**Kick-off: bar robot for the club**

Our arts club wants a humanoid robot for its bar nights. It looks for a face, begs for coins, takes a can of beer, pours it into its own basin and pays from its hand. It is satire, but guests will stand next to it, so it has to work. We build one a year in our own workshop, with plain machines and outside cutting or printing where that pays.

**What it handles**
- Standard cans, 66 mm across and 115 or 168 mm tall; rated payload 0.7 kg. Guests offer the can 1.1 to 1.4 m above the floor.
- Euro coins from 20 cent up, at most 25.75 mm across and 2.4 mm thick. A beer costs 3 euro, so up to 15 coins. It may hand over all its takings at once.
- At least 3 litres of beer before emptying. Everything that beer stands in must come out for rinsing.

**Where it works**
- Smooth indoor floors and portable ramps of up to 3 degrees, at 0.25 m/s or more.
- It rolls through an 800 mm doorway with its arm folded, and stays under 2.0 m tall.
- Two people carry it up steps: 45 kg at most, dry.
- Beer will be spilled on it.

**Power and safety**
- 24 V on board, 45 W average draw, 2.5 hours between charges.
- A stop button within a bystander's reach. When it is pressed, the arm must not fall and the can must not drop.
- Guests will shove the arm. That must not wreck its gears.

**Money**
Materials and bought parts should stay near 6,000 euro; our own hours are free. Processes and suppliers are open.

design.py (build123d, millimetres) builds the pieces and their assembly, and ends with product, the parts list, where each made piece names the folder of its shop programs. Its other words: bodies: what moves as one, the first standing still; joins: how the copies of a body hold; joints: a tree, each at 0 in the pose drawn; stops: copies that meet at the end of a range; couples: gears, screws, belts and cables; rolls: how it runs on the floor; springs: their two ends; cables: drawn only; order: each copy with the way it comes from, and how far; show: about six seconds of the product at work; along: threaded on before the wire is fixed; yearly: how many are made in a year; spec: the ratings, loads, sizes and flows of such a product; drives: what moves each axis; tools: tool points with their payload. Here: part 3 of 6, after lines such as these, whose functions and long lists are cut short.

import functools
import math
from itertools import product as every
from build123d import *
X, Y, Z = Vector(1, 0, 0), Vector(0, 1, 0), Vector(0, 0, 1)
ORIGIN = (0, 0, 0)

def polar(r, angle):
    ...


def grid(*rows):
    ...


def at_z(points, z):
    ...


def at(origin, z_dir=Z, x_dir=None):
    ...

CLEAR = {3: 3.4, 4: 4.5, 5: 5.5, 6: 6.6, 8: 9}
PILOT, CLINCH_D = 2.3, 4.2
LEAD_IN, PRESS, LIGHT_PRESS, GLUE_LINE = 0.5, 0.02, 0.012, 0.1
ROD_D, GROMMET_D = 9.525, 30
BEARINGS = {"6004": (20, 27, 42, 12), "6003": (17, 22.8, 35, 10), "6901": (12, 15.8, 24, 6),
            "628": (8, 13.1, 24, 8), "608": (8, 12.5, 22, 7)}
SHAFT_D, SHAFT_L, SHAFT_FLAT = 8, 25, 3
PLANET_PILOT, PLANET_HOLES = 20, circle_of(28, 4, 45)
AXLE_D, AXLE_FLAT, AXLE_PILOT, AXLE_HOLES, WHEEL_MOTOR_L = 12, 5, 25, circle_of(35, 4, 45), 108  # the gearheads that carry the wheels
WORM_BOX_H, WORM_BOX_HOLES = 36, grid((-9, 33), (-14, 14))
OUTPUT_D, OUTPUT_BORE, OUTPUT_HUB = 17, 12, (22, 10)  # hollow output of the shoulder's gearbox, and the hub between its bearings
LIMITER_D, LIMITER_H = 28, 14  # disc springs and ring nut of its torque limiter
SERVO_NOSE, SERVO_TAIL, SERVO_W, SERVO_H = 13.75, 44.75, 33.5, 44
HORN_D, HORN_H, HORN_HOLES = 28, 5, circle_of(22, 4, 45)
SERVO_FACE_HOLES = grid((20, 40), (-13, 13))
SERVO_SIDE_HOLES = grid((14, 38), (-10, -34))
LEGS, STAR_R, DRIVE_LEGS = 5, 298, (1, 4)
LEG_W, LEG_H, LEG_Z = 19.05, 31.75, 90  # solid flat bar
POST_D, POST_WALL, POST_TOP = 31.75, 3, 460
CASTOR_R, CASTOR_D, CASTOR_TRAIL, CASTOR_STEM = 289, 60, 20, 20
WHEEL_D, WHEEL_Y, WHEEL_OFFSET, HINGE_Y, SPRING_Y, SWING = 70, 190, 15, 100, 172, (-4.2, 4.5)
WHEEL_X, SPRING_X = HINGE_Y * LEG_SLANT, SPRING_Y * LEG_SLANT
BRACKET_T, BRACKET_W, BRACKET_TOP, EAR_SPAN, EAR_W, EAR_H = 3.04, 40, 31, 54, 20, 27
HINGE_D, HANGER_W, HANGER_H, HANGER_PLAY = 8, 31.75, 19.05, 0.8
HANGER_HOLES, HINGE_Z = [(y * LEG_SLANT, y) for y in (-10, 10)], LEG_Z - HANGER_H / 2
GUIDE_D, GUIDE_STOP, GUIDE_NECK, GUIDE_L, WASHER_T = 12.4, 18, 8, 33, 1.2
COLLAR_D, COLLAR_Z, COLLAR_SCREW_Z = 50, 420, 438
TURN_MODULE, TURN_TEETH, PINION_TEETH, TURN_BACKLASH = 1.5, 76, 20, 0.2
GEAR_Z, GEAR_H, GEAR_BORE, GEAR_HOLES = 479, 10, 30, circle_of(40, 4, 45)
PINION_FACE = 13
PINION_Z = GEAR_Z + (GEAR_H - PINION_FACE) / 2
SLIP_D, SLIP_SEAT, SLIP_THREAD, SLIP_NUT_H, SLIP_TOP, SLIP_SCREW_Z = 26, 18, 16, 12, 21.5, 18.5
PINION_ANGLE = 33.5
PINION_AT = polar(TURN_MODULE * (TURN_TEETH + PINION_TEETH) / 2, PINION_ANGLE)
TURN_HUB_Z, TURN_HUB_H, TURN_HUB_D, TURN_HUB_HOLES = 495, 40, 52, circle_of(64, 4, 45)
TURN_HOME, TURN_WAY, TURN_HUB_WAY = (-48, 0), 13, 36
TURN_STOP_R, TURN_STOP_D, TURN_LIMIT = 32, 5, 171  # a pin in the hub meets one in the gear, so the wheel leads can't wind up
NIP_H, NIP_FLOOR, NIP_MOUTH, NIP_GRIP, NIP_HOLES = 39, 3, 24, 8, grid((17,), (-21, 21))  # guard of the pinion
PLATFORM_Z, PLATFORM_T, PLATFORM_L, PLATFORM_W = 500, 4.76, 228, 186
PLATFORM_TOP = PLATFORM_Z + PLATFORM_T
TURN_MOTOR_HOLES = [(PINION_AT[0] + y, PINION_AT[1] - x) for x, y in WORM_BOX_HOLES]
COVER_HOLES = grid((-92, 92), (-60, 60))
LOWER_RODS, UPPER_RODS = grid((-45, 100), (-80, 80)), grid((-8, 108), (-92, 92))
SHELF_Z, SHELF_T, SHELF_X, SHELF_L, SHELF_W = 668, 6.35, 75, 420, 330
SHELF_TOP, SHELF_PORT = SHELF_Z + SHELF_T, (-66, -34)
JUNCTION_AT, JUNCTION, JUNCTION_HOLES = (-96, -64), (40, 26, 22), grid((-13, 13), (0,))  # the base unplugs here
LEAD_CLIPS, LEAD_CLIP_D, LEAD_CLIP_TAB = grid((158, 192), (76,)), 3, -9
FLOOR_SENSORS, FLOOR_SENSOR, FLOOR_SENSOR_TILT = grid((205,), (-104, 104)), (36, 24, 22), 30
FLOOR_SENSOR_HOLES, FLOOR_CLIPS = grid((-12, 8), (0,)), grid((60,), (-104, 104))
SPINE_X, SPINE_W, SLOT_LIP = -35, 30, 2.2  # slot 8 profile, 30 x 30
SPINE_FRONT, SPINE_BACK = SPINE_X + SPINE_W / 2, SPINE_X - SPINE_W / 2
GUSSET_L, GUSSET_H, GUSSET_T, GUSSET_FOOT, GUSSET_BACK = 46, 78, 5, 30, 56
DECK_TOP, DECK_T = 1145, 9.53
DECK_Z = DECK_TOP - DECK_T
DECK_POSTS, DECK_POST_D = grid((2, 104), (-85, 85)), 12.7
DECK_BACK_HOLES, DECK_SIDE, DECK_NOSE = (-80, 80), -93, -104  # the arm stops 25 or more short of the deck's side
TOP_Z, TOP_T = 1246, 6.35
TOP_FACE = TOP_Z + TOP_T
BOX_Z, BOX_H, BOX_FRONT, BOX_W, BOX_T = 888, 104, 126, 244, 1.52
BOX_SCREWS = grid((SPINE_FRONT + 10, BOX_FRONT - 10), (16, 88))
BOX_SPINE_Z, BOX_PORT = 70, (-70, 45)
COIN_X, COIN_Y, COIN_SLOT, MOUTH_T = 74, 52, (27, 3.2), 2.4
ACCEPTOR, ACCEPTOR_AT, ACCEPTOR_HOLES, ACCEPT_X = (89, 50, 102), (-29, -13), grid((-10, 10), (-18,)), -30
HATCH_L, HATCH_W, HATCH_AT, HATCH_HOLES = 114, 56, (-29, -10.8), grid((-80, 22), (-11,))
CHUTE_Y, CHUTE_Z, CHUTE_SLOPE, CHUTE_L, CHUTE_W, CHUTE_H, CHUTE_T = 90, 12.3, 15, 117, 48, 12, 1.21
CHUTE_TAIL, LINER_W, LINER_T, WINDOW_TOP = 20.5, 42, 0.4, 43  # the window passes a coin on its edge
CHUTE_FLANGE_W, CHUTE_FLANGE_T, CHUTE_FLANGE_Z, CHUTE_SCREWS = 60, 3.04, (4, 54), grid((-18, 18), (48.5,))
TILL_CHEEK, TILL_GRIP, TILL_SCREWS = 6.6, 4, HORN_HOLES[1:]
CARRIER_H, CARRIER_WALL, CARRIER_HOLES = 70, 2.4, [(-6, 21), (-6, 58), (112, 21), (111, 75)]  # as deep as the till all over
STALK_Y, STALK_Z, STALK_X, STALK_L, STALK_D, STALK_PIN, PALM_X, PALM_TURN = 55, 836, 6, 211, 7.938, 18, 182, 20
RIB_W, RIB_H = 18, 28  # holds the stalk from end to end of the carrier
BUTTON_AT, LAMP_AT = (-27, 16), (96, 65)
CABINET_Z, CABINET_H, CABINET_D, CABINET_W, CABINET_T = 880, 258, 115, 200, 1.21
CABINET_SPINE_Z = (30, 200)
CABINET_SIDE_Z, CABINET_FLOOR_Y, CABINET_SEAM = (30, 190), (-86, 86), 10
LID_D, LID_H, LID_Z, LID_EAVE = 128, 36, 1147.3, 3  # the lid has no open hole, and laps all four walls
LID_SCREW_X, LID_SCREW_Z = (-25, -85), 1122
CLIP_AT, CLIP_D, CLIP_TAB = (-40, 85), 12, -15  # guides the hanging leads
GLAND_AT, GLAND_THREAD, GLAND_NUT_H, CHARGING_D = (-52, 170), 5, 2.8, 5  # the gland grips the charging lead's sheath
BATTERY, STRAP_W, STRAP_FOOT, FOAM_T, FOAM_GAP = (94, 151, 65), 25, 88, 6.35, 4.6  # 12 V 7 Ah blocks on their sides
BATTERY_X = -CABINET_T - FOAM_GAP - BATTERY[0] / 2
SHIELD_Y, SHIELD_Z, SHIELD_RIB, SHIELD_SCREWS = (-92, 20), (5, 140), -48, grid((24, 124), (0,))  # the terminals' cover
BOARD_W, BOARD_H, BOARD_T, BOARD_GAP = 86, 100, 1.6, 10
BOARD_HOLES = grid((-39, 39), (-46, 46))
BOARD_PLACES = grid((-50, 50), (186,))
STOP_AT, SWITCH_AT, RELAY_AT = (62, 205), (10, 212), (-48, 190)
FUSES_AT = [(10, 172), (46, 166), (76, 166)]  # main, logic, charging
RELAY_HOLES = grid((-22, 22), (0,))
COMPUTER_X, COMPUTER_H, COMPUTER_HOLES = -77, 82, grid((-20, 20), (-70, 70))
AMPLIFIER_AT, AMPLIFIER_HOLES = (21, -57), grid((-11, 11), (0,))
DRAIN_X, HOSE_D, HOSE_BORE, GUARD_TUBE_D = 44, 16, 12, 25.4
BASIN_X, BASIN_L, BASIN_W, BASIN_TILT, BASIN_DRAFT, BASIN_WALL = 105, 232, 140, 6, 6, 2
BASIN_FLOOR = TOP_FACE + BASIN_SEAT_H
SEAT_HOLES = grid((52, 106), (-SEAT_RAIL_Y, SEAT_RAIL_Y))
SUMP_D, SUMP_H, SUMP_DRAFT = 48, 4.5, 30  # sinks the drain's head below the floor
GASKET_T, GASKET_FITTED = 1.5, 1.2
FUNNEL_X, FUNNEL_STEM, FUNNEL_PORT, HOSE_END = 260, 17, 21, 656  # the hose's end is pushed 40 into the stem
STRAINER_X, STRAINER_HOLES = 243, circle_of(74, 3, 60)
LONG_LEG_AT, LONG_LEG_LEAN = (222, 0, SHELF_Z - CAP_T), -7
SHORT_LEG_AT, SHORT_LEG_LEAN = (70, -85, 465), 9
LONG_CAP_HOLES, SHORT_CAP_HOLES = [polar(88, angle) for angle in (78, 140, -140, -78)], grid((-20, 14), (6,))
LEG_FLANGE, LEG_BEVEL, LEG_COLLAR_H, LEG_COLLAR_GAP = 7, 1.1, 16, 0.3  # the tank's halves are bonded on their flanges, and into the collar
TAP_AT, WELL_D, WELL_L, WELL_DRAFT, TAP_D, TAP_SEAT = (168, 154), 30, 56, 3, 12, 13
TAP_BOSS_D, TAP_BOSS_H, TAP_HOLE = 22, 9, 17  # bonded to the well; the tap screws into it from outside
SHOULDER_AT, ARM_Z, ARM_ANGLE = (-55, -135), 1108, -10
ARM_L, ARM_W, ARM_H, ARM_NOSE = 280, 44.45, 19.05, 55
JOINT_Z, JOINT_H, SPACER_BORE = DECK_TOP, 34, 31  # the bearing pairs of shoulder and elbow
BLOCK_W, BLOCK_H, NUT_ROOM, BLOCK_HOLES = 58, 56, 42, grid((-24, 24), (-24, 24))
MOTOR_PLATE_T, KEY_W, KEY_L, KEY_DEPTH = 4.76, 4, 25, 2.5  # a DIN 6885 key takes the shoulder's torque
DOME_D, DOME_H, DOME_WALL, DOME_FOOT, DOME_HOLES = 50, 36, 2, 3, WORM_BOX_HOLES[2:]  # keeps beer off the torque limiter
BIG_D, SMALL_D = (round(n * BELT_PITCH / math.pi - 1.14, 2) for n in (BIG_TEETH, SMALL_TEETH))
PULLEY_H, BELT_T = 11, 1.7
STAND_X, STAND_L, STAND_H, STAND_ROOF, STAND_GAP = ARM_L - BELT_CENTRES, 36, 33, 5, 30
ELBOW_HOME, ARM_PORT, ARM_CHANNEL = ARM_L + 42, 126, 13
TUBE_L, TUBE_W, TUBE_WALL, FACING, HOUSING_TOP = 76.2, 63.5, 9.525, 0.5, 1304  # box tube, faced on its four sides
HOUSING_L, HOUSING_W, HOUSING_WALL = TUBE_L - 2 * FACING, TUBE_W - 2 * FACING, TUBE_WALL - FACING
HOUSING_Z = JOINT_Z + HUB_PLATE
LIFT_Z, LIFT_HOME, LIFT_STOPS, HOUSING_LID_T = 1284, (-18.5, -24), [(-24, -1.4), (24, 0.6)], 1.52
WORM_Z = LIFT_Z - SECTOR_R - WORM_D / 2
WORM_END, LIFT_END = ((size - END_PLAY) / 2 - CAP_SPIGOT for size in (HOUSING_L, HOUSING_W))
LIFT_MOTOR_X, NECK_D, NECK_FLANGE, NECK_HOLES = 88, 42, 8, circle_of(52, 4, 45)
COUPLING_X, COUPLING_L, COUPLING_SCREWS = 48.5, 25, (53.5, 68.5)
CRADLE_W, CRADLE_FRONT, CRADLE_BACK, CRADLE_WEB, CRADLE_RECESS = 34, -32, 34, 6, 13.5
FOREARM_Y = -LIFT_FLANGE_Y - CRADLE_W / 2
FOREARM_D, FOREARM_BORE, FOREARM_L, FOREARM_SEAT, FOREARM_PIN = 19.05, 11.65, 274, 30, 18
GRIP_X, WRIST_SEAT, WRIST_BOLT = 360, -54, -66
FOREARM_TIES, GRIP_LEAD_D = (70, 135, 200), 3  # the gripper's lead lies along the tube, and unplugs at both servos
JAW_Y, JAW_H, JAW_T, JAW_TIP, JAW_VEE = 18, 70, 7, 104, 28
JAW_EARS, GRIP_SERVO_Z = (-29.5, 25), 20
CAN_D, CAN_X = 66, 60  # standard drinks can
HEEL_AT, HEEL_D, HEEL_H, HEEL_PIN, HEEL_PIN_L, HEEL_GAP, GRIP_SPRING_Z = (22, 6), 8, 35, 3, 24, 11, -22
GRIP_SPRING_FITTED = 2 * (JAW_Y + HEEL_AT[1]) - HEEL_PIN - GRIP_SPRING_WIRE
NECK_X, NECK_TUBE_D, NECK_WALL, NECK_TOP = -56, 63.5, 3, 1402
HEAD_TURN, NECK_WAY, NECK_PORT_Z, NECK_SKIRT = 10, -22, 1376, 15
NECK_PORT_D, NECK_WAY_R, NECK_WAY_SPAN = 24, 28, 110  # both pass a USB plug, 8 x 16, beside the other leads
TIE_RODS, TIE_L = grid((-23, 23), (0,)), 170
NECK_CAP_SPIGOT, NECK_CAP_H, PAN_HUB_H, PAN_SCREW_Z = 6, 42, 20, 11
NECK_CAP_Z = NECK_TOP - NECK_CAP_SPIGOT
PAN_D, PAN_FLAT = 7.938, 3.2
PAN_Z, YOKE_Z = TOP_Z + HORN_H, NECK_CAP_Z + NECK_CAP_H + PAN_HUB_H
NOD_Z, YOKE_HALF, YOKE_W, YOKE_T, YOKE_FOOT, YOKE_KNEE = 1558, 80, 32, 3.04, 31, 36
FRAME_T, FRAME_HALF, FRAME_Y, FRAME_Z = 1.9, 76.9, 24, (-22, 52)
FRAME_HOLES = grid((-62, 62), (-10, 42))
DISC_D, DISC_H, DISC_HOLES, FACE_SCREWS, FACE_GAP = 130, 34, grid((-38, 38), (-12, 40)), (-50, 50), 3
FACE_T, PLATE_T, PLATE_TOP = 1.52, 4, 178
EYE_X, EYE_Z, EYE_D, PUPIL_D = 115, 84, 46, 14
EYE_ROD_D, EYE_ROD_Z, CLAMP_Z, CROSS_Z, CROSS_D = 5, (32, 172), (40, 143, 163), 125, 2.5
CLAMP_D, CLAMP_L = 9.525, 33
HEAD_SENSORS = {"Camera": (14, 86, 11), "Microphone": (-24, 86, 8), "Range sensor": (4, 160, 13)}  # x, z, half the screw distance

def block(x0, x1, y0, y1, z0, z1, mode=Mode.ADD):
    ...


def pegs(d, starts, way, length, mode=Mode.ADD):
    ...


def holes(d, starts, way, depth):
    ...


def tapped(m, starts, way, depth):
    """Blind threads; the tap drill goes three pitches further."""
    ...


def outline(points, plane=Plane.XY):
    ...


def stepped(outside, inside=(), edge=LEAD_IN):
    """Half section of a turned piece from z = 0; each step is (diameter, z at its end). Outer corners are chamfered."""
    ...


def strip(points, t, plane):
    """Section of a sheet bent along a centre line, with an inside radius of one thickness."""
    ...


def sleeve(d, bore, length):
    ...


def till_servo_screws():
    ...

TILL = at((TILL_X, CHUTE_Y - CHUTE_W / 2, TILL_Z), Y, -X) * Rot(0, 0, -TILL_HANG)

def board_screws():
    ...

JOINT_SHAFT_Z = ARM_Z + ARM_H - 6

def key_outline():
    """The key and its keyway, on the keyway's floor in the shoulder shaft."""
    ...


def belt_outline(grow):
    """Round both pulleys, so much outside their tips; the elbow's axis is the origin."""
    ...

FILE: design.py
# Neck and head

def make_neck_tube():
    length = NECK_TOP - TOP_FACE
    with BuildPart() as tube:
        add(sleeve(NECK_TUBE_D, NECK_TUBE_D - 2 * NECK_WALL, length))
        holes(8, [(0, 0, PAN_Z + PAN_SCREW_Z - TOP_FACE)], Vector(*polar(1, 90 + HEAD_TURN)), NECK_TUBE_D)  # for the key of the set screw
        holes(NECK_PORT_D, [(0, 0, NECK_PORT_Z - TOP_FACE)], -Y, NECK_TUBE_D)
    return tube.part


def make_neck_cap():
    _, _, bore, width = BEARINGS["608"]
    top = NECK_CAP_H + NECK_SKIRT
    with BuildPart() as cap:
        revolve(stepped([(NECK_TUBE_D - 2 * NECK_WALL - 0.4, NECK_CAP_SPIGOT), (NECK_TUBE_D, NECK_CAP_SPIGOT + 5), (58, top)],
                        [(bore - 2 * PRESS, width), (18, NECK_CAP_H - width), (bore - 2 * PRESS, NECK_CAP_H), (34, top)]), Axis.Z)
        holes(6, [(0, 0, YOKE_Z - PAN_SCREW_Z - NECK_CAP_Z)], Vector(*polar(1, 90 + HEAD_TURN)), NECK_TUBE_D)  # for the key of the set screw
        tapped(4, at_z(TIE_RODS, 0), Z, 12)
    return cap.part


def make_pan_shaft():
    length = YOKE_Z - PAN_Z - 2
    with BuildPart() as shaft:
        pegs(PAN_D, [ORIGIN], Z, length)
        for z in (0, length - 15):
            block(PAN_FLAT, PAN_D, -PAN_D, PAN_D, z, z + 15, Mode.SUBTRACT)
    return shaft.part


def make_pan_hub():
    with BuildPart() as hub:
        revolve(stepped([(HORN_D, 4), (16, PAN_HUB_H - 2), (12, PAN_HUB_H)], [(8, PAN_HUB_H)]), Axis.Z)
        holes(CLEAR[3], at_z(HORN_HOLES, 0), Z, 4)
        holes(4, [(0, 0, PAN_SCREW_Z)], X, 10)
    return hub.part


def make_yoke():
    t, axis = YOKE_T, NOD_Z - YOKE_Z
    half = [(YOKE_FOOT, t / 2), (YOKE_HALF + t / 2, axis - YOKE_KNEE), (YOKE_HALF + t / 2, axis)]
    with BuildPart() as yoke:
        extrude(strip([(-x, z) for x, z in half[::-1]] + half, t, Plane.XZ), YOKE_W / 2, both=True)
        for out in (X, -X):
            pegs(YOKE_W, [out * YOKE_HALF + Z * axis], out, t)
        holes(3, at_z(HORN_HOLES, 0), Z, t)
        holes(CLEAR[3], [(YOKE_HALF, y, axis + z) for y, z in HORN_HOLES], X, t)
        holes(11, [(-YOKE_HALF, 0, axis)], -X, t)
    return yoke.part


def make_nod_bush():
    gap = YOKE_HALF - FRAME_HALF - 0.2
    with BuildPart() as bush:
        revolve(stepped([(16, gap), (11.03, gap + YOKE_T)], [(8.03, gap + YOKE_T)], 0.3), Axis.Z)
    return bush.part


def make_head_frame():
    t = FRAME_T
    x, y = FRAME_HALF - t / 2, FRAME_Y - t / 2
    half = [(x, -y), (x, y), (52, y)]
    with BuildPart() as frame:
        extrude(strip([(-u, v) for u, v in half[::-1]] + half, t, Plane.XY.offset(FRAME_Z[0])), FRAME_Z[1] - FRAME_Z[0], dir=Z)
        holes(HORN_D + 1.5, [(FRAME_HALF, 0, 0)], -X, t)
        holes(CLEAR[3], [(FRAME_HALF, v, u) for u, v in SERVO_FACE_HOLES], -X, t)
        holes(CLEAR[6], [(-FRAME_HALF, 0, 0)], X, t)
        holes(CLEAR[3], [(u, -FRAME_Y, v) for u, v in DISC_HOLES], Y, t)
        holes(16, [(0, -FRAME_Y, 20)], Y, t)  # way for the speaker's lead
        holes(CLINCH_D, [(u, FRAME_Y, v) for u, v in FRAME_HOLES], -Y, t)
    return frame.part


def make_face_disc():
    """Open at z = 0, the face upward; +y is up in the head."""
    with BuildPart() as disc:
        pegs(DISC_D, [ORIGIN], Z, DISC_H)
        fillet(disc.edges().sort_by(Axis.Z)[-1], 7)
        with BuildPart(mode=Mode.SUBTRACT) as room:
            pegs(DISC_D - 5, [ORIGIN], Z, DISC_H - 3)
            fillet(room.edges().sort_by(Axis.Z)[-1], 4.5)
        pegs(8, at_z(DISC_HOLES, 0), Z, DISC_H - 1)
        holes(PILOT, at_z(DISC_HOLES, 0), Z, 11)
        feet = grid(FACE_SCREWS, (0,), (DISC_H + FACE_GAP,))
        pegs(8, feet, -Z, 13)
        holes(PILOT, feet, -Z, 11)
        with BuildSketch(Plane.XY.offset(DISC_H)):  # the voice comes out behind the strap
            with Locations((0, -3)):
                with GridLocations(0, 8, 1, 4):
                    SlotOverall(48, 4)
        extrude(amount=-3, mode=Mode.SUBTRACT)
    return disc.part


def make_face_strap():
    half = [(64, 13), (64, -19), (4, -19), (4, -24), (36, -24), (17, -40), (12, -68)]
    with BuildPart() as strap:
        with BuildSketch() as plan:
            Polygon(*[(-x, y) for x, y in half], *half[::-1], align=None)
            fillet(plan.vertices(), 1.5)
        extrude(amount=FACE_T)
        holes(CLEAR[3], grid(FACE_SCREWS, (0,), (0,)), Z, FACE_T)
    return strap.part


def sensor_screws():
    return [(x + s * half, z) for x, z, half in HEAD_SENSORS.values() for s in (-1, 1)]


def sensor_holes(t):
    holes(CLEAR[3], at_z(sensor_screws(), 0), Z, t)
    with BuildSketch() as ways:  # pass a USB plug
        with Locations(*[(x, z) for x, z, _ in HEAD_SENSORS.values()]):
            RectangleRounded(8, 16, 2)
    extrude(ways.sketch, t, mode=Mode.SUBTRACT)


def make_head_plate():
    edge, ear = 90, EYE_X + 9
    half = [(FRAME_HALF - 4, FRAME_Z[0]), (FRAME_HALF - 4, 30), (ear, 30), (ear, 50), (edge, 56), (edge, 128), (ear, 134), (ear, PLATE_TOP)]
    with BuildPart() as plate:
        with BuildSketch() as plan:
            Polygon(*half, *[(-x, y) for x, y in half[::-1]], align=None)
            fillet(plan.vertices(), 4)
        extrude(amount=PLATE_T)
        holes(CLEAR[3], at_z(FRAME_HOLES, 0), Z, PLATE_T)
        holes(CLEAR[4], grid((-EYE_X, EYE_X), CLAMP_Z, (0,)), Z, PLATE_T)
        holes(24, [(0, 20, 0)], Z, PLATE_T)  # way for the leads
        sensor_holes(PLATE_T)
    return plate.part


def make_sensor_frame():
    with BuildPart() as frame:
        with BuildSketch():
            with Locations((0, 106)):
                RectangleRounded(98, 78, 2)
            with Locations((0, 124)):
                RectangleRounded(90, 34, 2, mode=Mode.SUBTRACT)
            with Locations((HEAD_SENSORS["Range sensor"][0], 157)):
                RectangleRounded(42, 28, 2)
        extrude(amount=FACE_T)
        sensor_holes(FACE_T)
    return frame.part


def make_eye_rod():
    with BuildPart() as rod:
        pegs(EYE_ROD_D, [ORIGIN], Z, EYE_ROD_Z[1] - EYE_ROD_Z[0])
        holes(CROSS_D + 0.1, [(-EYE_ROD_D, 0, CROSS_Z - EYE_ROD_Z[0])], X, 2 * EYE_ROD_D)
    return rod.part


def make_cross_rod():
    with BuildPart() as rod:
        pegs(CROSS_D, [ORIGIN], Z, 2 * EYE_X + EYE_ROD_D - 1)
    return rod.part


def make_rod_clamp():
    with BuildPart() as clamp:
        pegs(CLAMP_D, [ORIGIN], Z, CLAMP_L)
        tapped(4, [ORIGIN], Z, 10)
        holes(EYE_ROD_D + 0.1, [(-CLAMP_D, 0, FRAME_Y)], X, 2 * CLAMP_D)
        holes(4, [(0, 0, CLAMP_L)], -Z, CLAMP_L - FRAME_Y)
    return clamp.part


def make_eyeball():
    """Its seat on z = 0, looking along +z."""
    with BuildPart() as eye:
        with Locations((0, 0, EYE_D / 2 - 2)):
            Sphere(EYE_D / 2)
        split(bisect_by=Plane.XY)
        holes(CLEAR[4], [ORIGIN], Z, EYE_D)
        holes(10, [(0, 0, 8)], Z, EYE_D)
        holes(PUPIL_D + 0.2, [(0, 0, EYE_D - 11)], Z, EYE_D)
    return eye.part


def make_pupil():
    with BuildPart() as pupil:
        revolve(stepped([(PUPIL_D, 8)]), Axis.Z)
    return pupil.part


# Bought parts

@functools.cache
def make_standard(name):
    """A screw, nut, pin or threaded rod by its catalogue name."""
    kind, size = name.split()
    d, length = ([float(v) for v in size.lstrip("M").split("x")] + [0])[:2]
    with BuildPart() as part:
        if kind in ("ISO4032", "ISO4035", "ISO10511"):
            across, height = {3: (5.5, 2.4), 4: (7, 3.2), 6: (10, 5.2), 8: (13, 4 if kind == "ISO4035" else 6.8), 12: (18, 6), 16: (24, 8), 20: (30, 10), 22: (27, 4)}[d]
            with BuildSketch():
                RegularPolygon(across / 2, 6, major_radius=False)
            extrude(amount=height)
            revolve(stepped([(1.16 * across, height)], [(d, height)], 0.04 * across), Axis.Z, mode=Mode.INTERSECT)
            if kind == "ISO10511":
                revolve(outline([(d / 2, height), (0.47 * across, height), (0.4 * across, height + 1.8), (d / 2, height + 1.8)], Plane.XZ), Axis.Z)
        elif kind in ("ISO2338", "ISO8734"):
            revolve(stepped([(d, length)], edge=d / 10), Axis.Z)
        elif kind == "ISO8752":  # as it sits, without its slit
            revolve(stepped([(d + 2 * PRESS, length)], [(0.6 * d, length)], d / 10), Axis.Z)
        elif kind == "ISO7093":
            add(sleeve(3 * d, d + 0.3, WASHER_T))
        elif kind == "DIN464":
            revolve(Pos(0, 0, -length) * stepped([(d, length), (2 * d, length + 6), (4 * d, length + 9.5)]), Axis.Z)
        elif kind == "STANDOFF":
            add(sleeve(CLINCH_D, d, length))
        elif kind == "CLINCH":
            revolve(Pos(0, 0, -0.9) * stepped([(CLINCH_D, 0.9), (6.3, 2.4)], [(d, 2.4)], 0), Axis.Z)
        else:
            tip = [(0, -length), (0.3, -length), (d / 2, 0.8 * d - length)] if kind == "TAPPING" else [(0, -length), (0.38 * d, -length), (d / 2, 0.12 * d - length)]
            head, key = [(d / 2, 0)], {3: 1.5, 4: 2, 5: 2.5, 6: 3}.get(d, 0)
            if kind == "ISO4762":
                r, key = {3: (2.75, 2.5), 4: (3.5, 3), 5: (4.25, 4), 8: (6.5, 6)}[d]
                head += [(r, 0), (r, 0.9 * d), (r - 0.1 * d, d)]
            elif kind == "ISO7380":
                r, key = 0.95 * d, {3: 2, 4: 2.5, 5: 3}[d]
                head += [(r, 0), (r, 0.08 * d), (0.82 * r, 0.3 * d), (0.42 * r, 0.55 * d)]
            elif kind == "TAPPING":
                head += [(2.75, 0), (2.75, 1.4), (1.8, 2.4)]
            top = head[-1][1]
            revolve(outline(tip + head + [(0, top)], Plane.XZ), Axis.Z)
            if kind != "ROD":
                with BuildSketch(Plane.XY.offset(top)):
                    if kind == "TAPPING":
                        Rectangle(3, 0.7)
                        Rectangle(0.7, 3)
                    else:
                        RegularPolygon(key / 2, 6, major_radius=False)
                extrude(amount=-0.45 * d, mode=Mode.SUBTRACT)
    return part.part


@functools.cache
def make_bearing_ring(size, outer):  # without balls and seals
    bore, middle, outside, width = BEARINGS[size]
    with BuildPart() as ring:
        revolve(stepped([(outside if outer else middle, width)], [(middle + 0.2 if outer else bore, width)], 0.3), Axis.Z)
    return ring.part


@functools.cache
def make_planetary_gearmotor():
    with BuildPart() as motor:
        add(Pos(0, 0, -86) * Solid.revolve(stepped([(32, 12), (35, 52), (36, 86), (PLANET_PILOT, 88)]), 360, Axis.Z))
        holes(SHAFT_D + 0.1, [(0, 0, 2)], -Z, 10.2)
        holes(3, at_z(PLANET_HOLES, 0), -Z, 8)
    return motor.part


@functools.cache
def make_wheel_gearmotor():
    length = WHEEL_MOTOR_L
    with BuildPart() as motor:
        add(Pos(0, 0, -length) * Solid.revolve(stepped([(32, 12), (35, 54), (42, length), (AXLE_PILOT, length + 2)]), 360, Axis.Z))
        holes(AXLE_D + 0.1, [(0, 0, 2)], -Z, 10.2)
        holes(4, at_z(AXLE_HOLES, 0), -Z, 9)
    return motor.part


@functools.cache
def make_worm_gearmotor(hollow=False):
    with BuildPart() as motor:
        with BuildSketch():
            with Locations((12, 0)):
                RectangleRounded(58, 40, 4)
        extrude(amount=-WORM_BOX_H)
        pegs(31, [(41, 0, -18)], X, 50)
        pegs(27, [(91, 0, -18)], X, 10)
        holes((OUTPUT_D if hollow else SHAFT_D) + 0.1, [ORIGIN], -Z, WORM_BOX_H if hollow else 8.2)
        if hollow:
            holes(OUTPUT_HUB[0] + 0.1, [(0, 0, 0.05 - OUTPUT_HUB[1])], -Z, WORM_BOX_H - 2 * OUTPUT_HUB[1] + 0.1)
            holes(4, at_z(DOME_HOLES, -WORM_BOX_H), Z, 9)
        holes(4, at_z(WORM_BOX_HOLES, 0), -Z, 9)
    return motor.part


@functools.cache
def make_motor_shaft(d=SHAFT_D, length=SHAFT_L, flat=SHAFT_FLAT, plain=5):
    with BuildPart() as shaft:
        add(Pos(0, 0, -8) * Solid.revolve(stepped([(d, length + 8)]), 360, Axis.Z))
        block(flat, d, -d, d, plain, length, Mode.SUBTRACT)
    return shaft.part


def make_hollow_output():
    top = WORM_BOX_H + LIMITER_H
    with BuildPart() as output:
        revolve(stepped([(OUTPUT_D, OUTPUT_HUB[1]), (OUTPUT_HUB[0], WORM_BOX_H - OUTPUT_HUB[1]), (OUTPUT_D, WORM_BOX_H + 1), (LIMITER_D, top - 7), (LIMITER_D - 2, top)],
                        [(OUTPUT_BORE, top)]), Axis.Z)
        block(0, OUTPUT_BORE / 2 + KEY_W - KEY_DEPTH + 0.2, -KEY_W / 2, KEY_W / 2, 0, top, Mode.SUBTRACT)
    return output.part


def make_slip_hub():
    """The pinion's seat begins at z = 0."""
    steps = [(SLIP_THREAD, 1), (SLIP_SEAT, PINION_FACE), (SLIP_D, PINION_FACE + 2.5), (22, SLIP_TOP)]
    with BuildPart() as hub:
        add(make_turned([(d, SLIP_NUT_H + z) for d, z in steps], [(SHAFT_D + 0.02, SLIP_NUT_H + SLIP_TOP)], -SLIP_NUT_H))
        holes(4, [(0, 0, SLIP_SCREW_Z)], X, 11)
    return hub.part


def make_slip_nut():  # lining, keyed thrust washer, disc springs and nut in one
    with BuildPart() as nut:
        with BuildSketch():
            RegularPolygon(11, 6, major_radius=False)
        extrude(amount=5)
        add(make_turned([(SLIP_D - 2, 3), (SLIP_D, SLIP_NUT_H - 5)], start=5))
        holes(SLIP_THREAD, [ORIGIN], Z, SLIP_NUT_H)
    return nut.part


def make_key():
    with BuildPart() as key:
        extrude(key_outline(), KEY_W)
    return key.part


@functools.cache
def make_servo():
    with BuildPart() as servo:
        with BuildSketch():
            with Locations(((SERVO_TAIL - SERVO_NOSE) / 2, 0)):
                RectangleRounded(SERVO_NOSE + SERVO_TAIL, SERVO_W, 3)
        extrude(amount=-SERVO_H)
        holes(10.1, [ORIGIN], -Z, 5.2)
        holes(3, at_z(SERVO_FACE_HOLES, 0), -Z, 7.5)
        for out in (Y, -Y):
            holes(3, [(x, out.Y * SERVO_W / 2, z) for x, z in SERVO_SIDE_HOLES], -out, 7)
    return servo.part


@functools.cache
def make_servo_horn():
    with BuildPart() as horn:
        pegs(HORN_D, [(0, 0, 0.3)], Z, HORN_H - 0.3)
        pegs(10, [(0, 0, -5)], Z, 6)
        holes(3, at_z(HORN_HOLES, 0), Z, HORN_H)
    return horn.part


def make_turned(outside, inside=(), start=0, threads=(), m=3, depth=7):
    """A round unit by its steps, from z = start, with threads in its back."""
    with BuildPart() as unit:
        revolve(Pos(0, 0, start) * stepped(outside, inside), Axis.Z)
        if threads:
            holes(m, at_z(threads, 0), Z, depth)
    return unit.part


def make_case(length, width, height, threads, m, lenses=(), lens=(0, 0)):
    """A boxed unit on z = 0 with threads in its back and round fronts on top."""
    with BuildPart() as case:
        with BuildSketch():
            RectangleRounded(length, width, 2)
        extrude(amount=height)
        holes(m, at_z(threads, 0), Z, 2.4 * m)
        if lenses:
            pegs(lens[0], at_z(lenses, height), Z, lens[1])
            holes(lens[0] - 4, at_z(lenses, height + lens[1]), -Z, 1.5)
    return case.part


def make_gland_nut():
    with BuildPart() as nut:
        with BuildSketch():
            RegularPolygon(7.5, 6, major_radius=False)
            Circle(6, mode=Mode.SUBTRACT)
        extrude(amount=GLAND_NUT_H)
    return nut.part


def make_castor_stem():
    with BuildPart() as stem:
        pegs(8, [ORIGIN], Z, CASTOR_STEM)
        with BuildSketch():
            RegularPolygon(7, 6, major_radius=False)
        extrude(amount=-5)
        pegs(34, [(0, 0, -5)], -Z, 4)
        pegs(12, [(0, 0, -9)], -Z, 6)
    return stem.part


def make_castor_fork():
    axle, top = CASTOR_D / 2 - LEG_Z, -9.1
    with BuildPart() as fork:
        with BuildSketch(Plane.XZ) as side:
            Polygon((-19, top), (19, top), (CASTOR_TRAIL + 9, axle + 4), (CASTOR_TRAIL + 4, axle - 8), (CASTOR_TRAIL - 8, axle - 6), align=None)
            fillet(side.vertices().sort_by(Axis.Y)[:3], 6)
        extrude(amount=13, both=True)
        block(-30, 60, -11, 11, axle - 20, top - 5.5, Mode.SUBTRACT)
        pegs(38, [(0, 0, top)], -Z, 5)
        holes(12.1, [(0, 0, top)], -Z, 6.2)
        pegs(6, [(CASTOR_TRAIL, -15, axle)], Y, 30)
    return fork.part


def wheel_body(d, width, bore):
    with BuildPart() as wheel:
        pegs(d, [(0, 0, -width / 2)], Z, width)
        fillet(wheel.edges().filter_by(GeomType.CIRCLE), 6)
        for way in (Z, -Z):
            with BuildSketch(Plane(way * width / 2, z_dir=way)):
                Circle(d / 2 - 10)
                Circle(bore / 2 + 5.5, mode=Mode.SUBTRACT)
            extrude(amount=-5, mode=Mode.SUBTRACT)
        holes(bore, [(0, 0, -width)], Z, 2 * width)
    return wheel.part


def make_drive_wheel():
    with BuildPart() as wheel:
        add(Pos(0, 0, WHEEL_OFFSET) * wheel_body(WHEEL_D, 22, AXLE_D + 0.04))
        holes(5, [(0, 0, WHEEL_OFFSET)], X, 14)
        holes(6, [(14, 0, WHEEL_OFFSET)], X, WHEEL_D)
    return wheel.part


def make_gusset():
    t = GUSSET_T
    with BuildPart() as gusset:
        extrude(outline([(0, 0), (GUSSET_L, 0), (GUSSET_L, 22), (t + 2, GUSSET_H), (0, GUSSET_H)], Plane.XZ), 14, both=True)
        block(t, GUSSET_L, -11, 11, t, GUSSET_H, Mode.SUBTRACT)
        holes(CLEAR[5], [(GUSSET_FOOT, 0, 0)], Z, t)
        holes(CLEAR[5], [(0, 0, GUSSET_BACK)], X, t)
    return gusset.part


def make_slot_nut():
    with BuildPart() as nut:
        block(-9, 9, -6.5, 6.5, -4, 0)
        holes(5, [ORIGIN], -Z, 4)
    return nut.part


def make_grommet(sheet, d=GROMMET_D, bore=GROMMET_D - 4):
    return make_turned([(d + 3, 2), (d, 2 + sheet), (d + 3, 4 + sheet)], [(bore, 4 + sheet)], -2)


def make_coin_acceptor():  # hangs from its entry slot; without its measuring track and gate
    half, (length, width, height) = COIN_SLOT[0] / 2, ACCEPTOR
    with BuildPart() as acceptor:
        with BuildSketch():
            with Locations(ACCEPTOR_AT):
                RectangleRounded(length, width, 2)
        extrude(amount=-height)
        block(-half, half, -2, 2, -height, 0, Mode.SUBTRACT)
        block(ACCEPT_X - half, half, -2, 2, 10 - height, -30, Mode.SUBTRACT)
        block(ACCEPT_X - half, ACCEPT_X + half, -2, 2, -height, -30, Mode.SUBTRACT)
        holes(3, at_z(ACCEPTOR_HOLES, 0), -Z, 7.2)
    return acceptor.part


def make_liner(start, end):
    with BuildPart() as liner:
        block(start, end, -LINER_W / 2, LINER_W / 2, 0, LINER_T)
    return liner.part


def make_clip(d, tab):
    """Its tab lies on z = 0; the leads run along y."""
    with BuildPart() as clip:
        block(tab - 5, 0, -6, 6, 0, 1.6)
        pegs(d + 3.2, [(0, -6, d / 2 + 1.6)], Y, 12)
        holes(d, [(0, -6, d / 2 + 1.7)], Y, 12)
        holes(CLEAR[3], [(tab, 0, 0)], Z, 1.6)
    return clip.part


def make_floor_sensor():
    """Hangs from z = 0, and looks down and forward."""
    length, width, height = FLOOR_SENSOR
    window = Plane(Pos(length / 6, 0, 6 - height) * Rot(0, 180 - FLOOR_SENSOR_TILT, 0))
    with BuildPart() as sensor:
        with BuildSketch():
            RectangleRounded(length, width, 2)
        extrude(amount=-height)
        split(bisect_by=window, keep=Keep.BOTTOM)
        pegs(14, [window.origin], window.z_dir, 1.5)
        holes(3, at_z(FLOOR_SENSOR_HOLES, 0), -Z, 7.2)
    return sensor.part


def make_battery():
    x, y, z = BATTERY
    with BuildPart() as battery:
        block(-x / 2, x / 2, -y / 2, y / 2, 0, z)
        fillet(battery.edges().filter_by(Axis.X), 2)
        for tab in (12, z - 12):
            block(-x / 2 - 6, -x / 2, -y / 2 + 10, -y / 2 + 11, tab - 3, tab + 3)
    return battery.part


def make_computer():
    with BuildPart() as computer:
        add(make_case(64, 184, COMPUTER_H, COMPUTER_HOLES, 4))
        with Locations((0, 0, COMPUTER_H)):
            with GridLocations(8, 0, 7, 1):
                Box(4, 170, 12, mode=Mode.SUBTRACT)
    return computer.part


def make_hose():
    fall = 9
    with BuildPart() as hose:
        with BuildLine() as way:
            low = 815 - (FUNNEL_X - DRAIN_X) * math.tan(math.radians(fall)) + 14
            FilletPolyline((DRAIN_X, 0, HOSE_TOP), (DRAIN_X, 0, 829), (FUNNEL_X, 0, low), (FUNNEL_X, 0, HOSE_END), radius=48)
        with BuildSketch(Plane.XY.offset(HOSE_TOP)):
            with Locations((DRAIN_X, 0)):
                Circle(HOSE_D / 2)
                Circle(HOSE_BORE / 2, mode=Mode.SUBTRACT)
        sweep(path=way.line)
    return hose.part


def make_hose_clip():
    with BuildPart() as clip:
        add(sleeve(HOSE_D + 1.4, HOSE_D - 0.2, 9))
        pegs(8, [(-9, -HOSE_D / 2 - 4.3, 4.5)], X, 18)
    return clip.part


def make_funnel():
    r = FUNNEL_STEM / 2
    with BuildPart() as funnel:
        revolve(outline([(r, -18), (r, 28), (38, 88), (38, 94), (37.3, 94), (37.3, 88.2), (r - 0.7, 28.2), (r - 0.7, -18)], Plane.XZ), Axis.Z)
    return funnel.part


def make_tap_body():
    with BuildPart() as tap:
        revolve(Pos(0, 0, -TAP_SEAT - 11) * stepped([(TAP_D, 11), (22, 13), (18, 35), (9, 47)], [(6, 47)]), Axis.Z)
        holes(10.05, [(-7.5, 0, 0)], X, 20)
    return tap.part


def make_tap_plug():
    with BuildPart() as plug:
        pegs(10, [(-7.45, 0, 0)], X, 21)
        block(12, 16, -12, 12, -3, 3)
        holes(6, [(0, -6, 0)], Y, 12)
    return plug.part


def make_small_pulley():  # without its teeth
    with BuildPart() as pulley:
        revolve(stepped([(22, 1), (SMALL_D, PULLEY_H + 1), (22, PULLEY_H + 2), (16, 20)], [(SHAFT_D + 0.02, 20)], 0.2), Axis.Z)
        holes(4, [(0, 0, 16.5)], X, 10)
    return pulley.part


def make_belt():  # without its teeth
    with BuildPart() as belt:
        extrude(belt_outline(BELT_T) - belt_outline(0), PULLEY_H - 2, dir=Z)
    return belt.part


def make_arm_tie():
    with BuildPart() as tie:
        with BuildSketch(Plane.YZ):
            RectangleRounded(ARM_W + 2.4, ARM_H + 2.4, 1.2)
            Rectangle(ARM_W, ARM_H, mode=Mode.SUBTRACT)
        extrude(amount=2.4, both=True)
    return tie.part


def make_forearm_tie():
    """Round the tube and the lead, which lies toward -y."""
    with BuildPart() as tie:
        with BuildSketch():
            for grow, mode in ((1, Mode.ADD), (0, Mode.SUBTRACT)):
                Circle(FOREARM_D / 2 + grow, mode=mode)
                SlotCenterPoint((0, -FOREARM_D / 4), (0, -(FOREARM_D + GRIP_LEAD_D) / 2), GRIP_LEAD_D + 2 * grow, mode=mode)
        extrude(amount=1.8, both=True)
    return tie.part

def make_coupling():
    with BuildPart() as coupling:
        revolve(stepped([(19, COUPLING_L)], [(SHAFT_D + 0.02, COUPLING_L)]), Axis.Z)
        holes(4, [(0, 0, x - COUPLING_X) for x in COUPLING_SCREWS], X, 10)
    return coupling.part


def sensor_threads(name):
    return grid((-HEAD_SENSORS[name][2], HEAD_SENSORS[name][2]), (0,))


# Where the sub-assemblies stand

LEG_PLACES = [Rot(0, 0, 360 * k / LEGS) * Pos(0, 0, LEG_Z) for k in range(LEGS)]
CASTOR_PLACES = [Pos(*polar(CASTOR_R, 360 * k / LEGS), LEG_Z) * Rot(0, 0, 0 if k else 180) for k in range(LEGS)]
CASTOR_AXLE = at((CASTOR_TRAIL, 0, CASTOR_D / 2 - LEG_Z), Y, X)
HANGERS = [Pos(WHEEL_X, side * HINGE_Y, HINGE_Z) * Rot(90 - 90 * side, 0, 0) for side in (1, -1)]
GUIDES = [at((SPRING_X, side * SPRING_Y, LEG_Z), -Z) for side in (1, -1)]
BRACKETS = [Pos(WHEEL_X, side * WHEEL_Y, WHEEL_D / 2) * Rot(0, 0, 90 - 90 * side) for side in (1, -1)]
AXLES = [place * at(ORIGIN, Y, Z) for place in BRACKETS]
TURN_MOTOR = at((*PINION_AT, PLATFORM_TOP), -Z, -Y)
PINION_TURN = PINION_ANGLE * (1 + TURN_TEETH / PINION_TEETH) + 180 + 180 / PINION_TEETH - 7 * 360 / PINION_TEETH * 2
PINION = Pos(*PINION_AT, PINION_Z) * Rot(0, 0, PINION_TURN)
NIP = Pos(*PINION_AT, PLATFORM_Z) * Rot(0, 0, PINION_ANGLE)
PLATFORM, SHELF, DECK, TOP = (Pos(0, 0, z) for z in (PLATFORM_Z, SHELF_Z, DECK_Z, TOP_Z))
GUSSET = Pos(SPINE_FRONT, 0, SHELF_TOP)
JUNCTION_BLOCK = at((*JUNCTION_AT, SHELF_Z), -Z, X)
CLIPS = [at((x, y, SHELF_TOP), Z, Y) for x, y in LEAD_CLIPS] + [at((x, y, SHELF_Z), -Z, Y) for x, y in FLOOR_CLIPS]
FLOOR_SENSOR_PLACES = [Pos(x, y, SHELF_Z) for x, y in FLOOR_SENSORS]
BOX = Pos(0, 0, BOX_Z)
TILL_HORN = TILL * Pos(0, 0, -TILL_CHEEK - HORN_H)
TILL_SERVO = at(TILL_HORN.position, Y, Z)
CHUTE = BOX * Pos(BOX_FRONT + CHUTE_FLANGE_T, CHUTE_Y, CHUTE_Z) * Rot(0, CHUTE_SLOPE, 0)
HATCH = Pos(COIN_X, COIN_Y, BOX_Z + BOX_H)
MOUTH = HATCH * Pos(0, 0, BOX_T)
PANEL_PARTS = [at((BOX_FRONT, y, BOX_Z + z), X, Y) for y, z in (BUTTON_AT, LAMP_AT)]
STALK = at((0, STALK_Y, STALK_Z), X, Y)
CABINET = Pos(SPINE_BACK, 0, CABINET_Z)
STRAP = CABINET * Pos(BATTERY_X, 0, CABINET_T)
FOAM_PADS = ([CABINET * at((-CABINET_T, y, CABINET_T + BATTERY[2]), -X, Z) for y in (-40, 40)]
             + [STRAP * at((0, 0, 2 * BATTERY[2] + FOAM_GAP), -Z, Y)])
BACK = CABINET * at((-CABINET_D, 0, 0), X, Z)
LID = Pos(SPINE_BACK, 0, LID_Z)
CLIP = CABINET * at((CLIP_AT[0], -CABINET_W / 2, CLIP_AT[1]), -Y, X)
GLAND = CABINET * at((GLAND_AT[0], -CABINET_W / 2, GLAND_AT[1]), -Y, X)
STOP, SWITCH, FUSE, LOGIC_FUSE, CHARGING_FUSE = (CABINET * at((-CABINET_D, y, z), -X, Y) for y, z in (STOP_AT, SWITCH_AT, *FUSES_AT))
RELAY = CABINET * at((CABINET_T - CABINET_D, *RELAY_AT), X, Z)
AMPLIFIER = at((*AMPLIFIER_AT, TOP_Z), -Z, X)
BOARDS = [CABINET * at((-BOARD_GAP, y, z), -X, -Y) for y, z in BOARD_PLACES]
SLOT_NUTS = ([at((SPINE_FRONT - SLOT_LIP, 0, z), X, Z) for z in (SHELF_TOP + GUSSET_BACK, BOX_Z + BOX_SPINE_Z)]
             + [at((SPINE_BACK + SLOT_LIP, 0, CABINET_Z + z), -X, Z) for z in CABINET_SPINE_Z])
CHARGING_PLUG = at((-148, -118, 222), (-0.25, 0, -1))
TEST_SOCKETS = [at((-2, -118, 384), X), at((-50, -118, 240), (1, 0, -1)), at((-60, -102, 436), (-0.5, 0, -1))]
SUMP_Z = BASIN_FLOOR - SUMP_H + BASIN_WALL
DRAIN_Z = SUMP_Z + GASKET_FITTED
HOSE_TOP = DRAIN_Z - 40
LONG, SHORT = Pos(*LONG_LEG_AT), Pos(*SHORT_LEG_AT)
WELL = at((TAP_AT[0], -WELL_L, TAP_AT[1]), -Y, Z)
TAP = WELL * Pos(0, 0, TAP_BOSS_H + GASKET_FITTED + TAP_SEAT)
SHOULDER = Pos(*SHOULDER_AT, JOINT_Z)
MOTOR_PLATE = SHOULDER * Pos(0, 0, BLOCK_H) * Rot(0, 0, 90)
DOME = MOTOR_PLATE * Pos(0, 0, MOTOR_PLATE_T + WORM_BOX_H)
ARM = Pos(*SHOULDER_AT, ARM_Z) * Rot(0, 0, ARM_ANGLE)
STAND = ARM * Pos(STAND_X, 0, ARM_H)
BELT_GUARD = ARM * Pos(ARM_L, 0, ARM_H)
SHOULDER_SHAFT = ARM * Pos(0, 0, JOINT_SHAFT_Z - ARM_Z)
ELBOW_MOTOR = STAND * at((0, 0, STAND_H), -Z, -X)
PULLEY = STAND * Pos(0, 0, JOINT_Z - PULLEY_H - 1 - ARM_Z - ARM_H) * Rot(0, 0, 180)
ELBOW_AT = tuple((ARM * Pos(ARM_L, 0, 0)).position)[:2]
ELBOW, HOUSING, LIFT, HOUSING_LID = (Pos(*ELBOW_AT, z) for z in (JOINT_Z, HOUSING_Z, LIFT_Z, HOUSING_TOP))
TAIL = at((*ELBOW_AT, WORM_Z), X, Z)
LIFT_MOTOR = TAIL * at((0, 0, LIFT_MOTOR_X), -Z, X)
SECTOR = LIFT * at(ORIGIN, Y, -Z)
CRADLE = LIFT * Pos(0, FOREARM_Y, 0)
POUR_SERVO = CRADLE * at((CRADLE_BACK, 0, 0), -X, -Y)
FOREARM = CRADLE * at((CRADLE_FRONT, 0, 0), -X, Z)
GRIP = CRADLE * Pos(-GRIP_X, 0, 0) * Rot(0, 0, 180)
GRIP_SERVO = GRIP * at((0, JAW_Y, GRIP_SERVO_Z), Z, -X)
JAWS = [GRIP * Pos(0, side * JAW_Y, 0) for side in (1, -1)]
GRIP_SPRING = GRIP * at((HEEL_AT[0], GRIP_SPRING_FITTED / 2, GRIP_SPRING_Z), -Y)
PADS = [GRIP * Pos(CAN_X, 0, 0) * Rot(0, 0, side * 90 + lean) * at((CAN_D / 2, 0, 0), X, Z) for side in (1, -1) for lean in (-JAW_VEE, JAW_VEE)]
PAN_SERVO = at((NECK_X, 0, TOP_Z), Z, Y)
PAN = Pos(NECK_X, 0, 0) * Rot(0, 0, HEAD_TURN)
PAN_HUBS = [PAN * at((0, 0, PAN_Z), Z, Y), PAN * at((0, 0, YOKE_Z), -Z, Y)]
HEAD = PAN * Pos(0, 0, NOD_Z)
NOD_SERVO = HEAD * at((FRAME_HALF - FRAME_T, 0, 0), X, Z)
NOD_PIN = HEAD * at((-FRAME_HALF, 0, 0), -X, Y)
DISC = HEAD * at((0, -FRAME_Y, 0), -Y, X)
PLATE = HEAD * at((0, FRAME_Y + PLATE_T, 0), -Y, X)
SENSORS = {name: PLATE * Pos(x, z, PLATE_T + FACE_T) for name, (x, z, _) in HEAD_SENSORS.items()}
HOLDERS = [HEAD * at((x, FRAME_Y, z), -Y, Z) for x, z in grid((-EYE_X, EYE_X), CLAMP_Z)]
STALKS = [HEAD * at((x, -FRAME_Y, EYE_Z), Y, Z) for x in (-EYE_X, EYE_X)]
EYES = [HEAD * at((x, -FRAME_Y, EYE_Z), -Y, Z) for x in (-EYE_X, EYE_X)]


def seats(frames, points, out):
    return [frame * at(p, out) for frame in (frames if isinstance(frames, list) else [frames]) for p in points]


def both_sides(frame, points, half):
    return seats(frame, [(x, -half, z) for x, z in points], -Y) + seats(frame, [(x, half, z) for x, z in points], Y)


WORLD = Location()
# Ball bearings: size, body of the inner rings, body of the outer rings, places
BEARING_PAIRS = {
    "Turn": ("6004", "base", "trunk", [Pos(0, 0, TURN_HUB_Z + z) for z in (0, TURN_HUB_H - BEARINGS["6004"][3])]),
    "Shoulder": ("6003", "upper arm", "trunk", [SHOULDER * Pos(0, 0, z) for z in (0, JOINT_H - BEARINGS["6003"][3])]),
    "Elbow": ("6003", "upper arm", "elbow", [ELBOW * Pos(0, 0, z) for z in (0, JOINT_H - BEARINGS["6003"][3])]),
    "Worm": ("628", "worm", "elbow", [LIFT * at(way * WORM_END + Z * (WORM_Z - LIFT_Z), -way) for way in (-X, X)]),
    "Lift": ("6901", "cradle", "elbow", [LIFT * at(way * LIFT_END, -way) for way in (Y, -Y)]),
    "Roll": ("6901", "forearm", "cradle", [CRADLE * at((CRADLE_FRONT, 0, 0), X), CRADLE * at((CRADLE_BACK - CRADLE_RECESS, 0, 0), -X)]),
    "Pan": ("608", "yoke", "trunk", [Pos(NECK_X, 0, NECK_CAP_Z + z) for z in (0, NECK_CAP_H - BEARINGS["608"][3])]),
}

# Screws, nuts and pins: catalogue name, body, places
FASTENERS = {
    "Guide washer": ("ISO7093 M5", "base", seats(GUIDES, [(0, 0, GUIDE_L)], Z)),
    "Guide screw": ("ISO7380 M5x40", "base", seats(GUIDES, [(0, 0, GUIDE_L + WASHER_T)], Z)),
    "Hanger screw": ("ISO7380 M5x30", "base", [at((WHEEL_X + x, side * (HINGE_Y + y), LEG_Z - HANGER_H), -Z) for side in (1, -1) for x, y in HANGER_HOLES]),
    "Hinge pin": (f"ISO8734 {HINGE_D}x55", "base", seats(HANGERS, [(-27.5, 0, 0)], X)),
    "Left motor screw": ("ISO7380 M4x10", "left swing", seats(AXLES[0], at_z(AXLE_HOLES, BRACKET_T), Z)),
    "Right motor screw": ("ISO7380 M4x10", "right swing", seats(AXLES[1], at_z(AXLE_HOLES, BRACKET_T), Z)),
    "Left wheel set screw": ("ISO4026 M5x8", "left wheel", seats(AXLES[0], [(AXLE_FLAT + 8, 0, WHEEL_OFFSET)], X)),
    "Right wheel set screw": ("ISO4026 M5x8", "right wheel", seats(AXLES[1], [(AXLE_FLAT + 8, 0, WHEEL_OFFSET)], X)),
    "Turn sensor nut": ("ISO4035 M8x1", "trunk", [Pos(*TURN_HOME, PLATFORM_TOP) * Rot(0, 0, 30)]),
    "Elbow sensor nut": ("ISO4035 M8x1", "upper arm", seats(ARM, [(ELBOW_HOME, 0, 0)], -Z)),
    "Lift sensor nut": ("ISO4035 M8x1", "elbow", seats(LIFT, [(LIFT_HOME[0], HOUSING_W / 2, LIFT_HOME[1])], Y)),
    "Collar set screw": ("ISO4026 M6x10", "base", [at(way * (POST_D / 2 + 10) + Z * COLLAR_SCREW_Z, way) for way in (X, -Y)]),
    "Gear screw": ("ISO4762 M4x16", "base", seats(WORLD, at_z(GEAR_HOLES, GEAR_Z + GEAR_H), Z)),
    "Gear stop pin": (f"ISO8734 {TURN_STOP_D}x16", "base", [Pos(-TURN_STOP_R, 0, GEAR_Z + 1)]),
    "Hub stop pin": (f"ISO8734 {TURN_STOP_D}x22", "trunk", [Pos(TURN_STOP_R, 0, PLATFORM_TOP + 8 - 22)]),
    "Spindle nut": ("ISO4035 M20x1.5", "base", [Pos(0, 0, TURN_HUB_Z + TURN_HUB_H)]),
    "Turn hub screw": ("ISO7380 M5x12", "trunk", seats(PLATFORM, at_z(TURN_HUB_HOLES, 0), -Z)),
    "Turn motor screw": ("ISO7380 M4x12", "trunk", seats(PLATFORM, at_z(TURN_MOTOR_HOLES, 0), -Z)),
    "Pinion set screw": ("ISO4026 M4x6", "turn pinion", seats(PINION, [(SHAFT_FLAT + 6, 0, SLIP_SCREW_Z)], X)),
    "Pinion guard screw": ("ISO4762 M3x12", "trunk", seats(NIP, at_z(NIP_HOLES, -NIP_GRIP), -Z)),
    "Drive cover screw": ("TAPPING 2.9x13", "trunk", seats(PLATFORM, at_z(COVER_HOLES, 0), -Z)),
    "Platform screw": ("ISO7380 M5x16", "trunk", seats(PLATFORM, at_z(LOWER_RODS, 0), -Z)),
    "Shelf screw": ("ISO7380 M5x16", "trunk", seats(SHELF, at_z(LOWER_RODS, SHELF_T), Z)),
    "Upper rod screw": ("ISO7380 M5x20", "trunk", seats(SHELF, at_z(UPPER_RODS, 0), -Z)),
    "Junction screw": ("ISO7380 M3x12", "trunk", seats(JUNCTION_BLOCK, at_z(JUNCTION_HOLES, -SHELF_T), -Z)),
    "Shelf clip screw": ("ISO4762 M3x6", "trunk", seats(CLIPS, [(LEAD_CLIP_TAB, 0, 1.6)], Z)),
    "Floor sensor screw": ("ISO7380 M3x12", "trunk", seats(FLOOR_SENSOR_PLACES, at_z(FLOOR_SENSOR_HOLES, SHELF_T), Z)),
    "Spine foot bolt": ("ISO4762 M8x25", "trunk", seats(SHELF, [(SPINE_X, 0, 0)], -Z)),
    "Spine head bolt": ("ISO4762 M8x25", "trunk", seats(DECK, [(SPINE_X, 0, DECK_T)], Z)),
    "Gusset screw": ("ISO7380 M5x12", "trunk", seats(GUSSET, [(GUSSET_FOOT, 0, GUSSET_T)], Z) + seats(GUSSET, [(GUSSET_T, 0, GUSSET_BACK)], X)),
    "Coin box screw": ("ISO7380 M5x12", "trunk", seats(BOX, at_z(UPPER_RODS, BOX_T), Z)),
    "Coin box spine screw": ("ISO7380 M5x8", "trunk", seats(BOX, [(SPINE_FRONT + BOX_T, 0, BOX_SPINE_Z)], X)),
    "Coin cover screw": ("TAPPING 2.9x6.5", "trunk", both_sides(BOX, BOX_SCREWS, BOX_W / 2)),
    "Acceptor screw": ("ISO4762 M3x10", "trunk", seats(MOUTH, at_z(ACCEPTOR_HOLES, MOUTH_T), Z)),
    "Hatch screw": ("TAPPING 2.9x6.5", "trunk", seats(HATCH, at_z(HATCH_HOLES, BOX_T), Z)),
    "Chute screw": ("TAPPING 2.9x9.5", "trunk", seats(BOX, [(BOX_FRONT + CHUTE_FLANGE_T, CHUTE_Y + y, z) for y, z in CHUTE_SCREWS], X)),
    "Till servo screw": ("ISO7380 M3x8", "trunk", seats(BOX, till_servo_screws(), X)),
    "Till screw": ("ISO7380 M3x8", "till", seats(TILL_HORN, at_z(TILL_SCREWS, HORN_H + TILL_GRIP), Z)),
    "Carrier screw": ("TAPPING 2.9x9.5", "trunk", seats(BOX, at_z(CARRIER_HOLES, BOX_T), Z)),
    "Panel nut": ("ISO4035 M12x1", "trunk", seats(PANEL_PARTS, [(0, 0, -BOX_T)], -Z) + seats([SWITCH, FUSE, LOGIC_FUSE, CHARGING_FUSE], [(0, 0, -CABINET_T)], -Z)),
    "Stalk pin": (f"ISO8752 3x{RIB_H}", "trunk", [Pos(STALK_PIN, STALK_Y, BOX_Z - CARRIER_H)]),
    "Cabinet spine screw": ("ISO7380 M5x8", "trunk", seats(CABINET, grid((-CABINET_T,), (0,), CABINET_SPINE_Z), -X)),
    "Cabinet deck screw": ("ISO7380 M4x10", "trunk", seats(DECK, grid((SPINE_BACK - CABINET_T,), DECK_BACK_HOLES, (DECK_T / 2,)), -X)),
    "Cabinet back screw": ("TAPPING 2.9x6.5", "trunk", both_sides(CABINET, grid((CABINET_SEAM - CABINET_D,), CABINET_SIDE_Z), CABINET_W / 2)
                           + seats(CABINET, grid((CABINET_SEAM - CABINET_D,), CABINET_FLOOR_Y, (0,)), -Z)),
    "Strap screw": ("TAPPING 2.9x6.5", "trunk", seats(CABINET, grid((BATTERY_X,), (-STRAP_FOOT, STRAP_FOOT), (0,)), -Z)),
    "Terminal cover screw": ("TAPPING 2.9x9.5", "trunk", seats(BACK, at_z(SHIELD_SCREWS, 0), -Z)),
    "Clip screw": ("TAPPING 2.9x6.5", "trunk", seats(CLIP, [(CLIP_TAB, 0, 1.6)], Z)),
    "Lid screw": ("TAPPING 2.9x6.5", "trunk", both_sides(LID, grid(LID_SCREW_X, (LID_SCREW_Z - LID_Z,)), CABINET_W / 2 + CABINET_T)),
    "Board standoff": (f"STANDOFF M3x{BOARD_GAP}", "trunk", seats(CABINET, [(0, y, z) for y, z in board_screws()], -X)),
    "Board screw": ("ISO4762 M3x8", "trunk", seats(BOARDS, at_z(BOARD_HOLES, BOARD_T), Z)),
    "Relay screw": ("ISO7380 M4x10", "trunk", seats(RELAY, at_z(RELAY_HOLES, -CABINET_T), -Z)),
    "Amplifier screw": ("ISO7380 M3x12", "trunk", seats(AMPLIFIER, at_z(AMPLIFIER_HOLES, -TOP_T), -Z)),
    "Computer screw": ("ISO7380 M4x8", "trunk", seats(LID * Pos(COMPUTER_X, 0, 0), at_z(COMPUTER_HOLES, -CABINET_T), -Z)),
    "Deck post screw": ("ISO7380 M5x20", "trunk", seats(DECK, at_z(DECK_POSTS, 0), -Z)),
    "Top plate screw": ("ISO7380 M5x16", "trunk", seats(TOP, at_z(DECK_POSTS, TOP_T), Z)),
    "Drain nut": ("ISO4035 M20x1.5", "trunk", seats(TOP, [(DRAIN_X, 0, 0)], -Z)),
    "Strainer screw": ("ISO7380 M4x16", "trunk", seats(SHELF * Pos(STRAINER_X, 0, 0), at_z(STRAINER_HOLES, 0), Z)),
    "Long leg screw": ("DIN464 M4x30", "trunk", seats(LONG, at_z(LONG_CAP_HOLES, -LEG_COLLAR_H), -Z)),
    "Basin seat screw": ("TAPPING 2.9x16", "trunk", seats(TOP, at_z(SEAT_HOLES, 0), -Z)),
    "Short leg screw": ("ISO4762 M4x40", "trunk", seats(SHORT, at_z(SHORT_CAP_HOLES, PLATFORM_TOP - SHORT_LEG_AT[2]), Z)),
    "Shoulder block screw": ("ISO7380 M5x20", "trunk", seats(SHOULDER, at_z(BLOCK_HOLES, -DECK_T), -Z)),
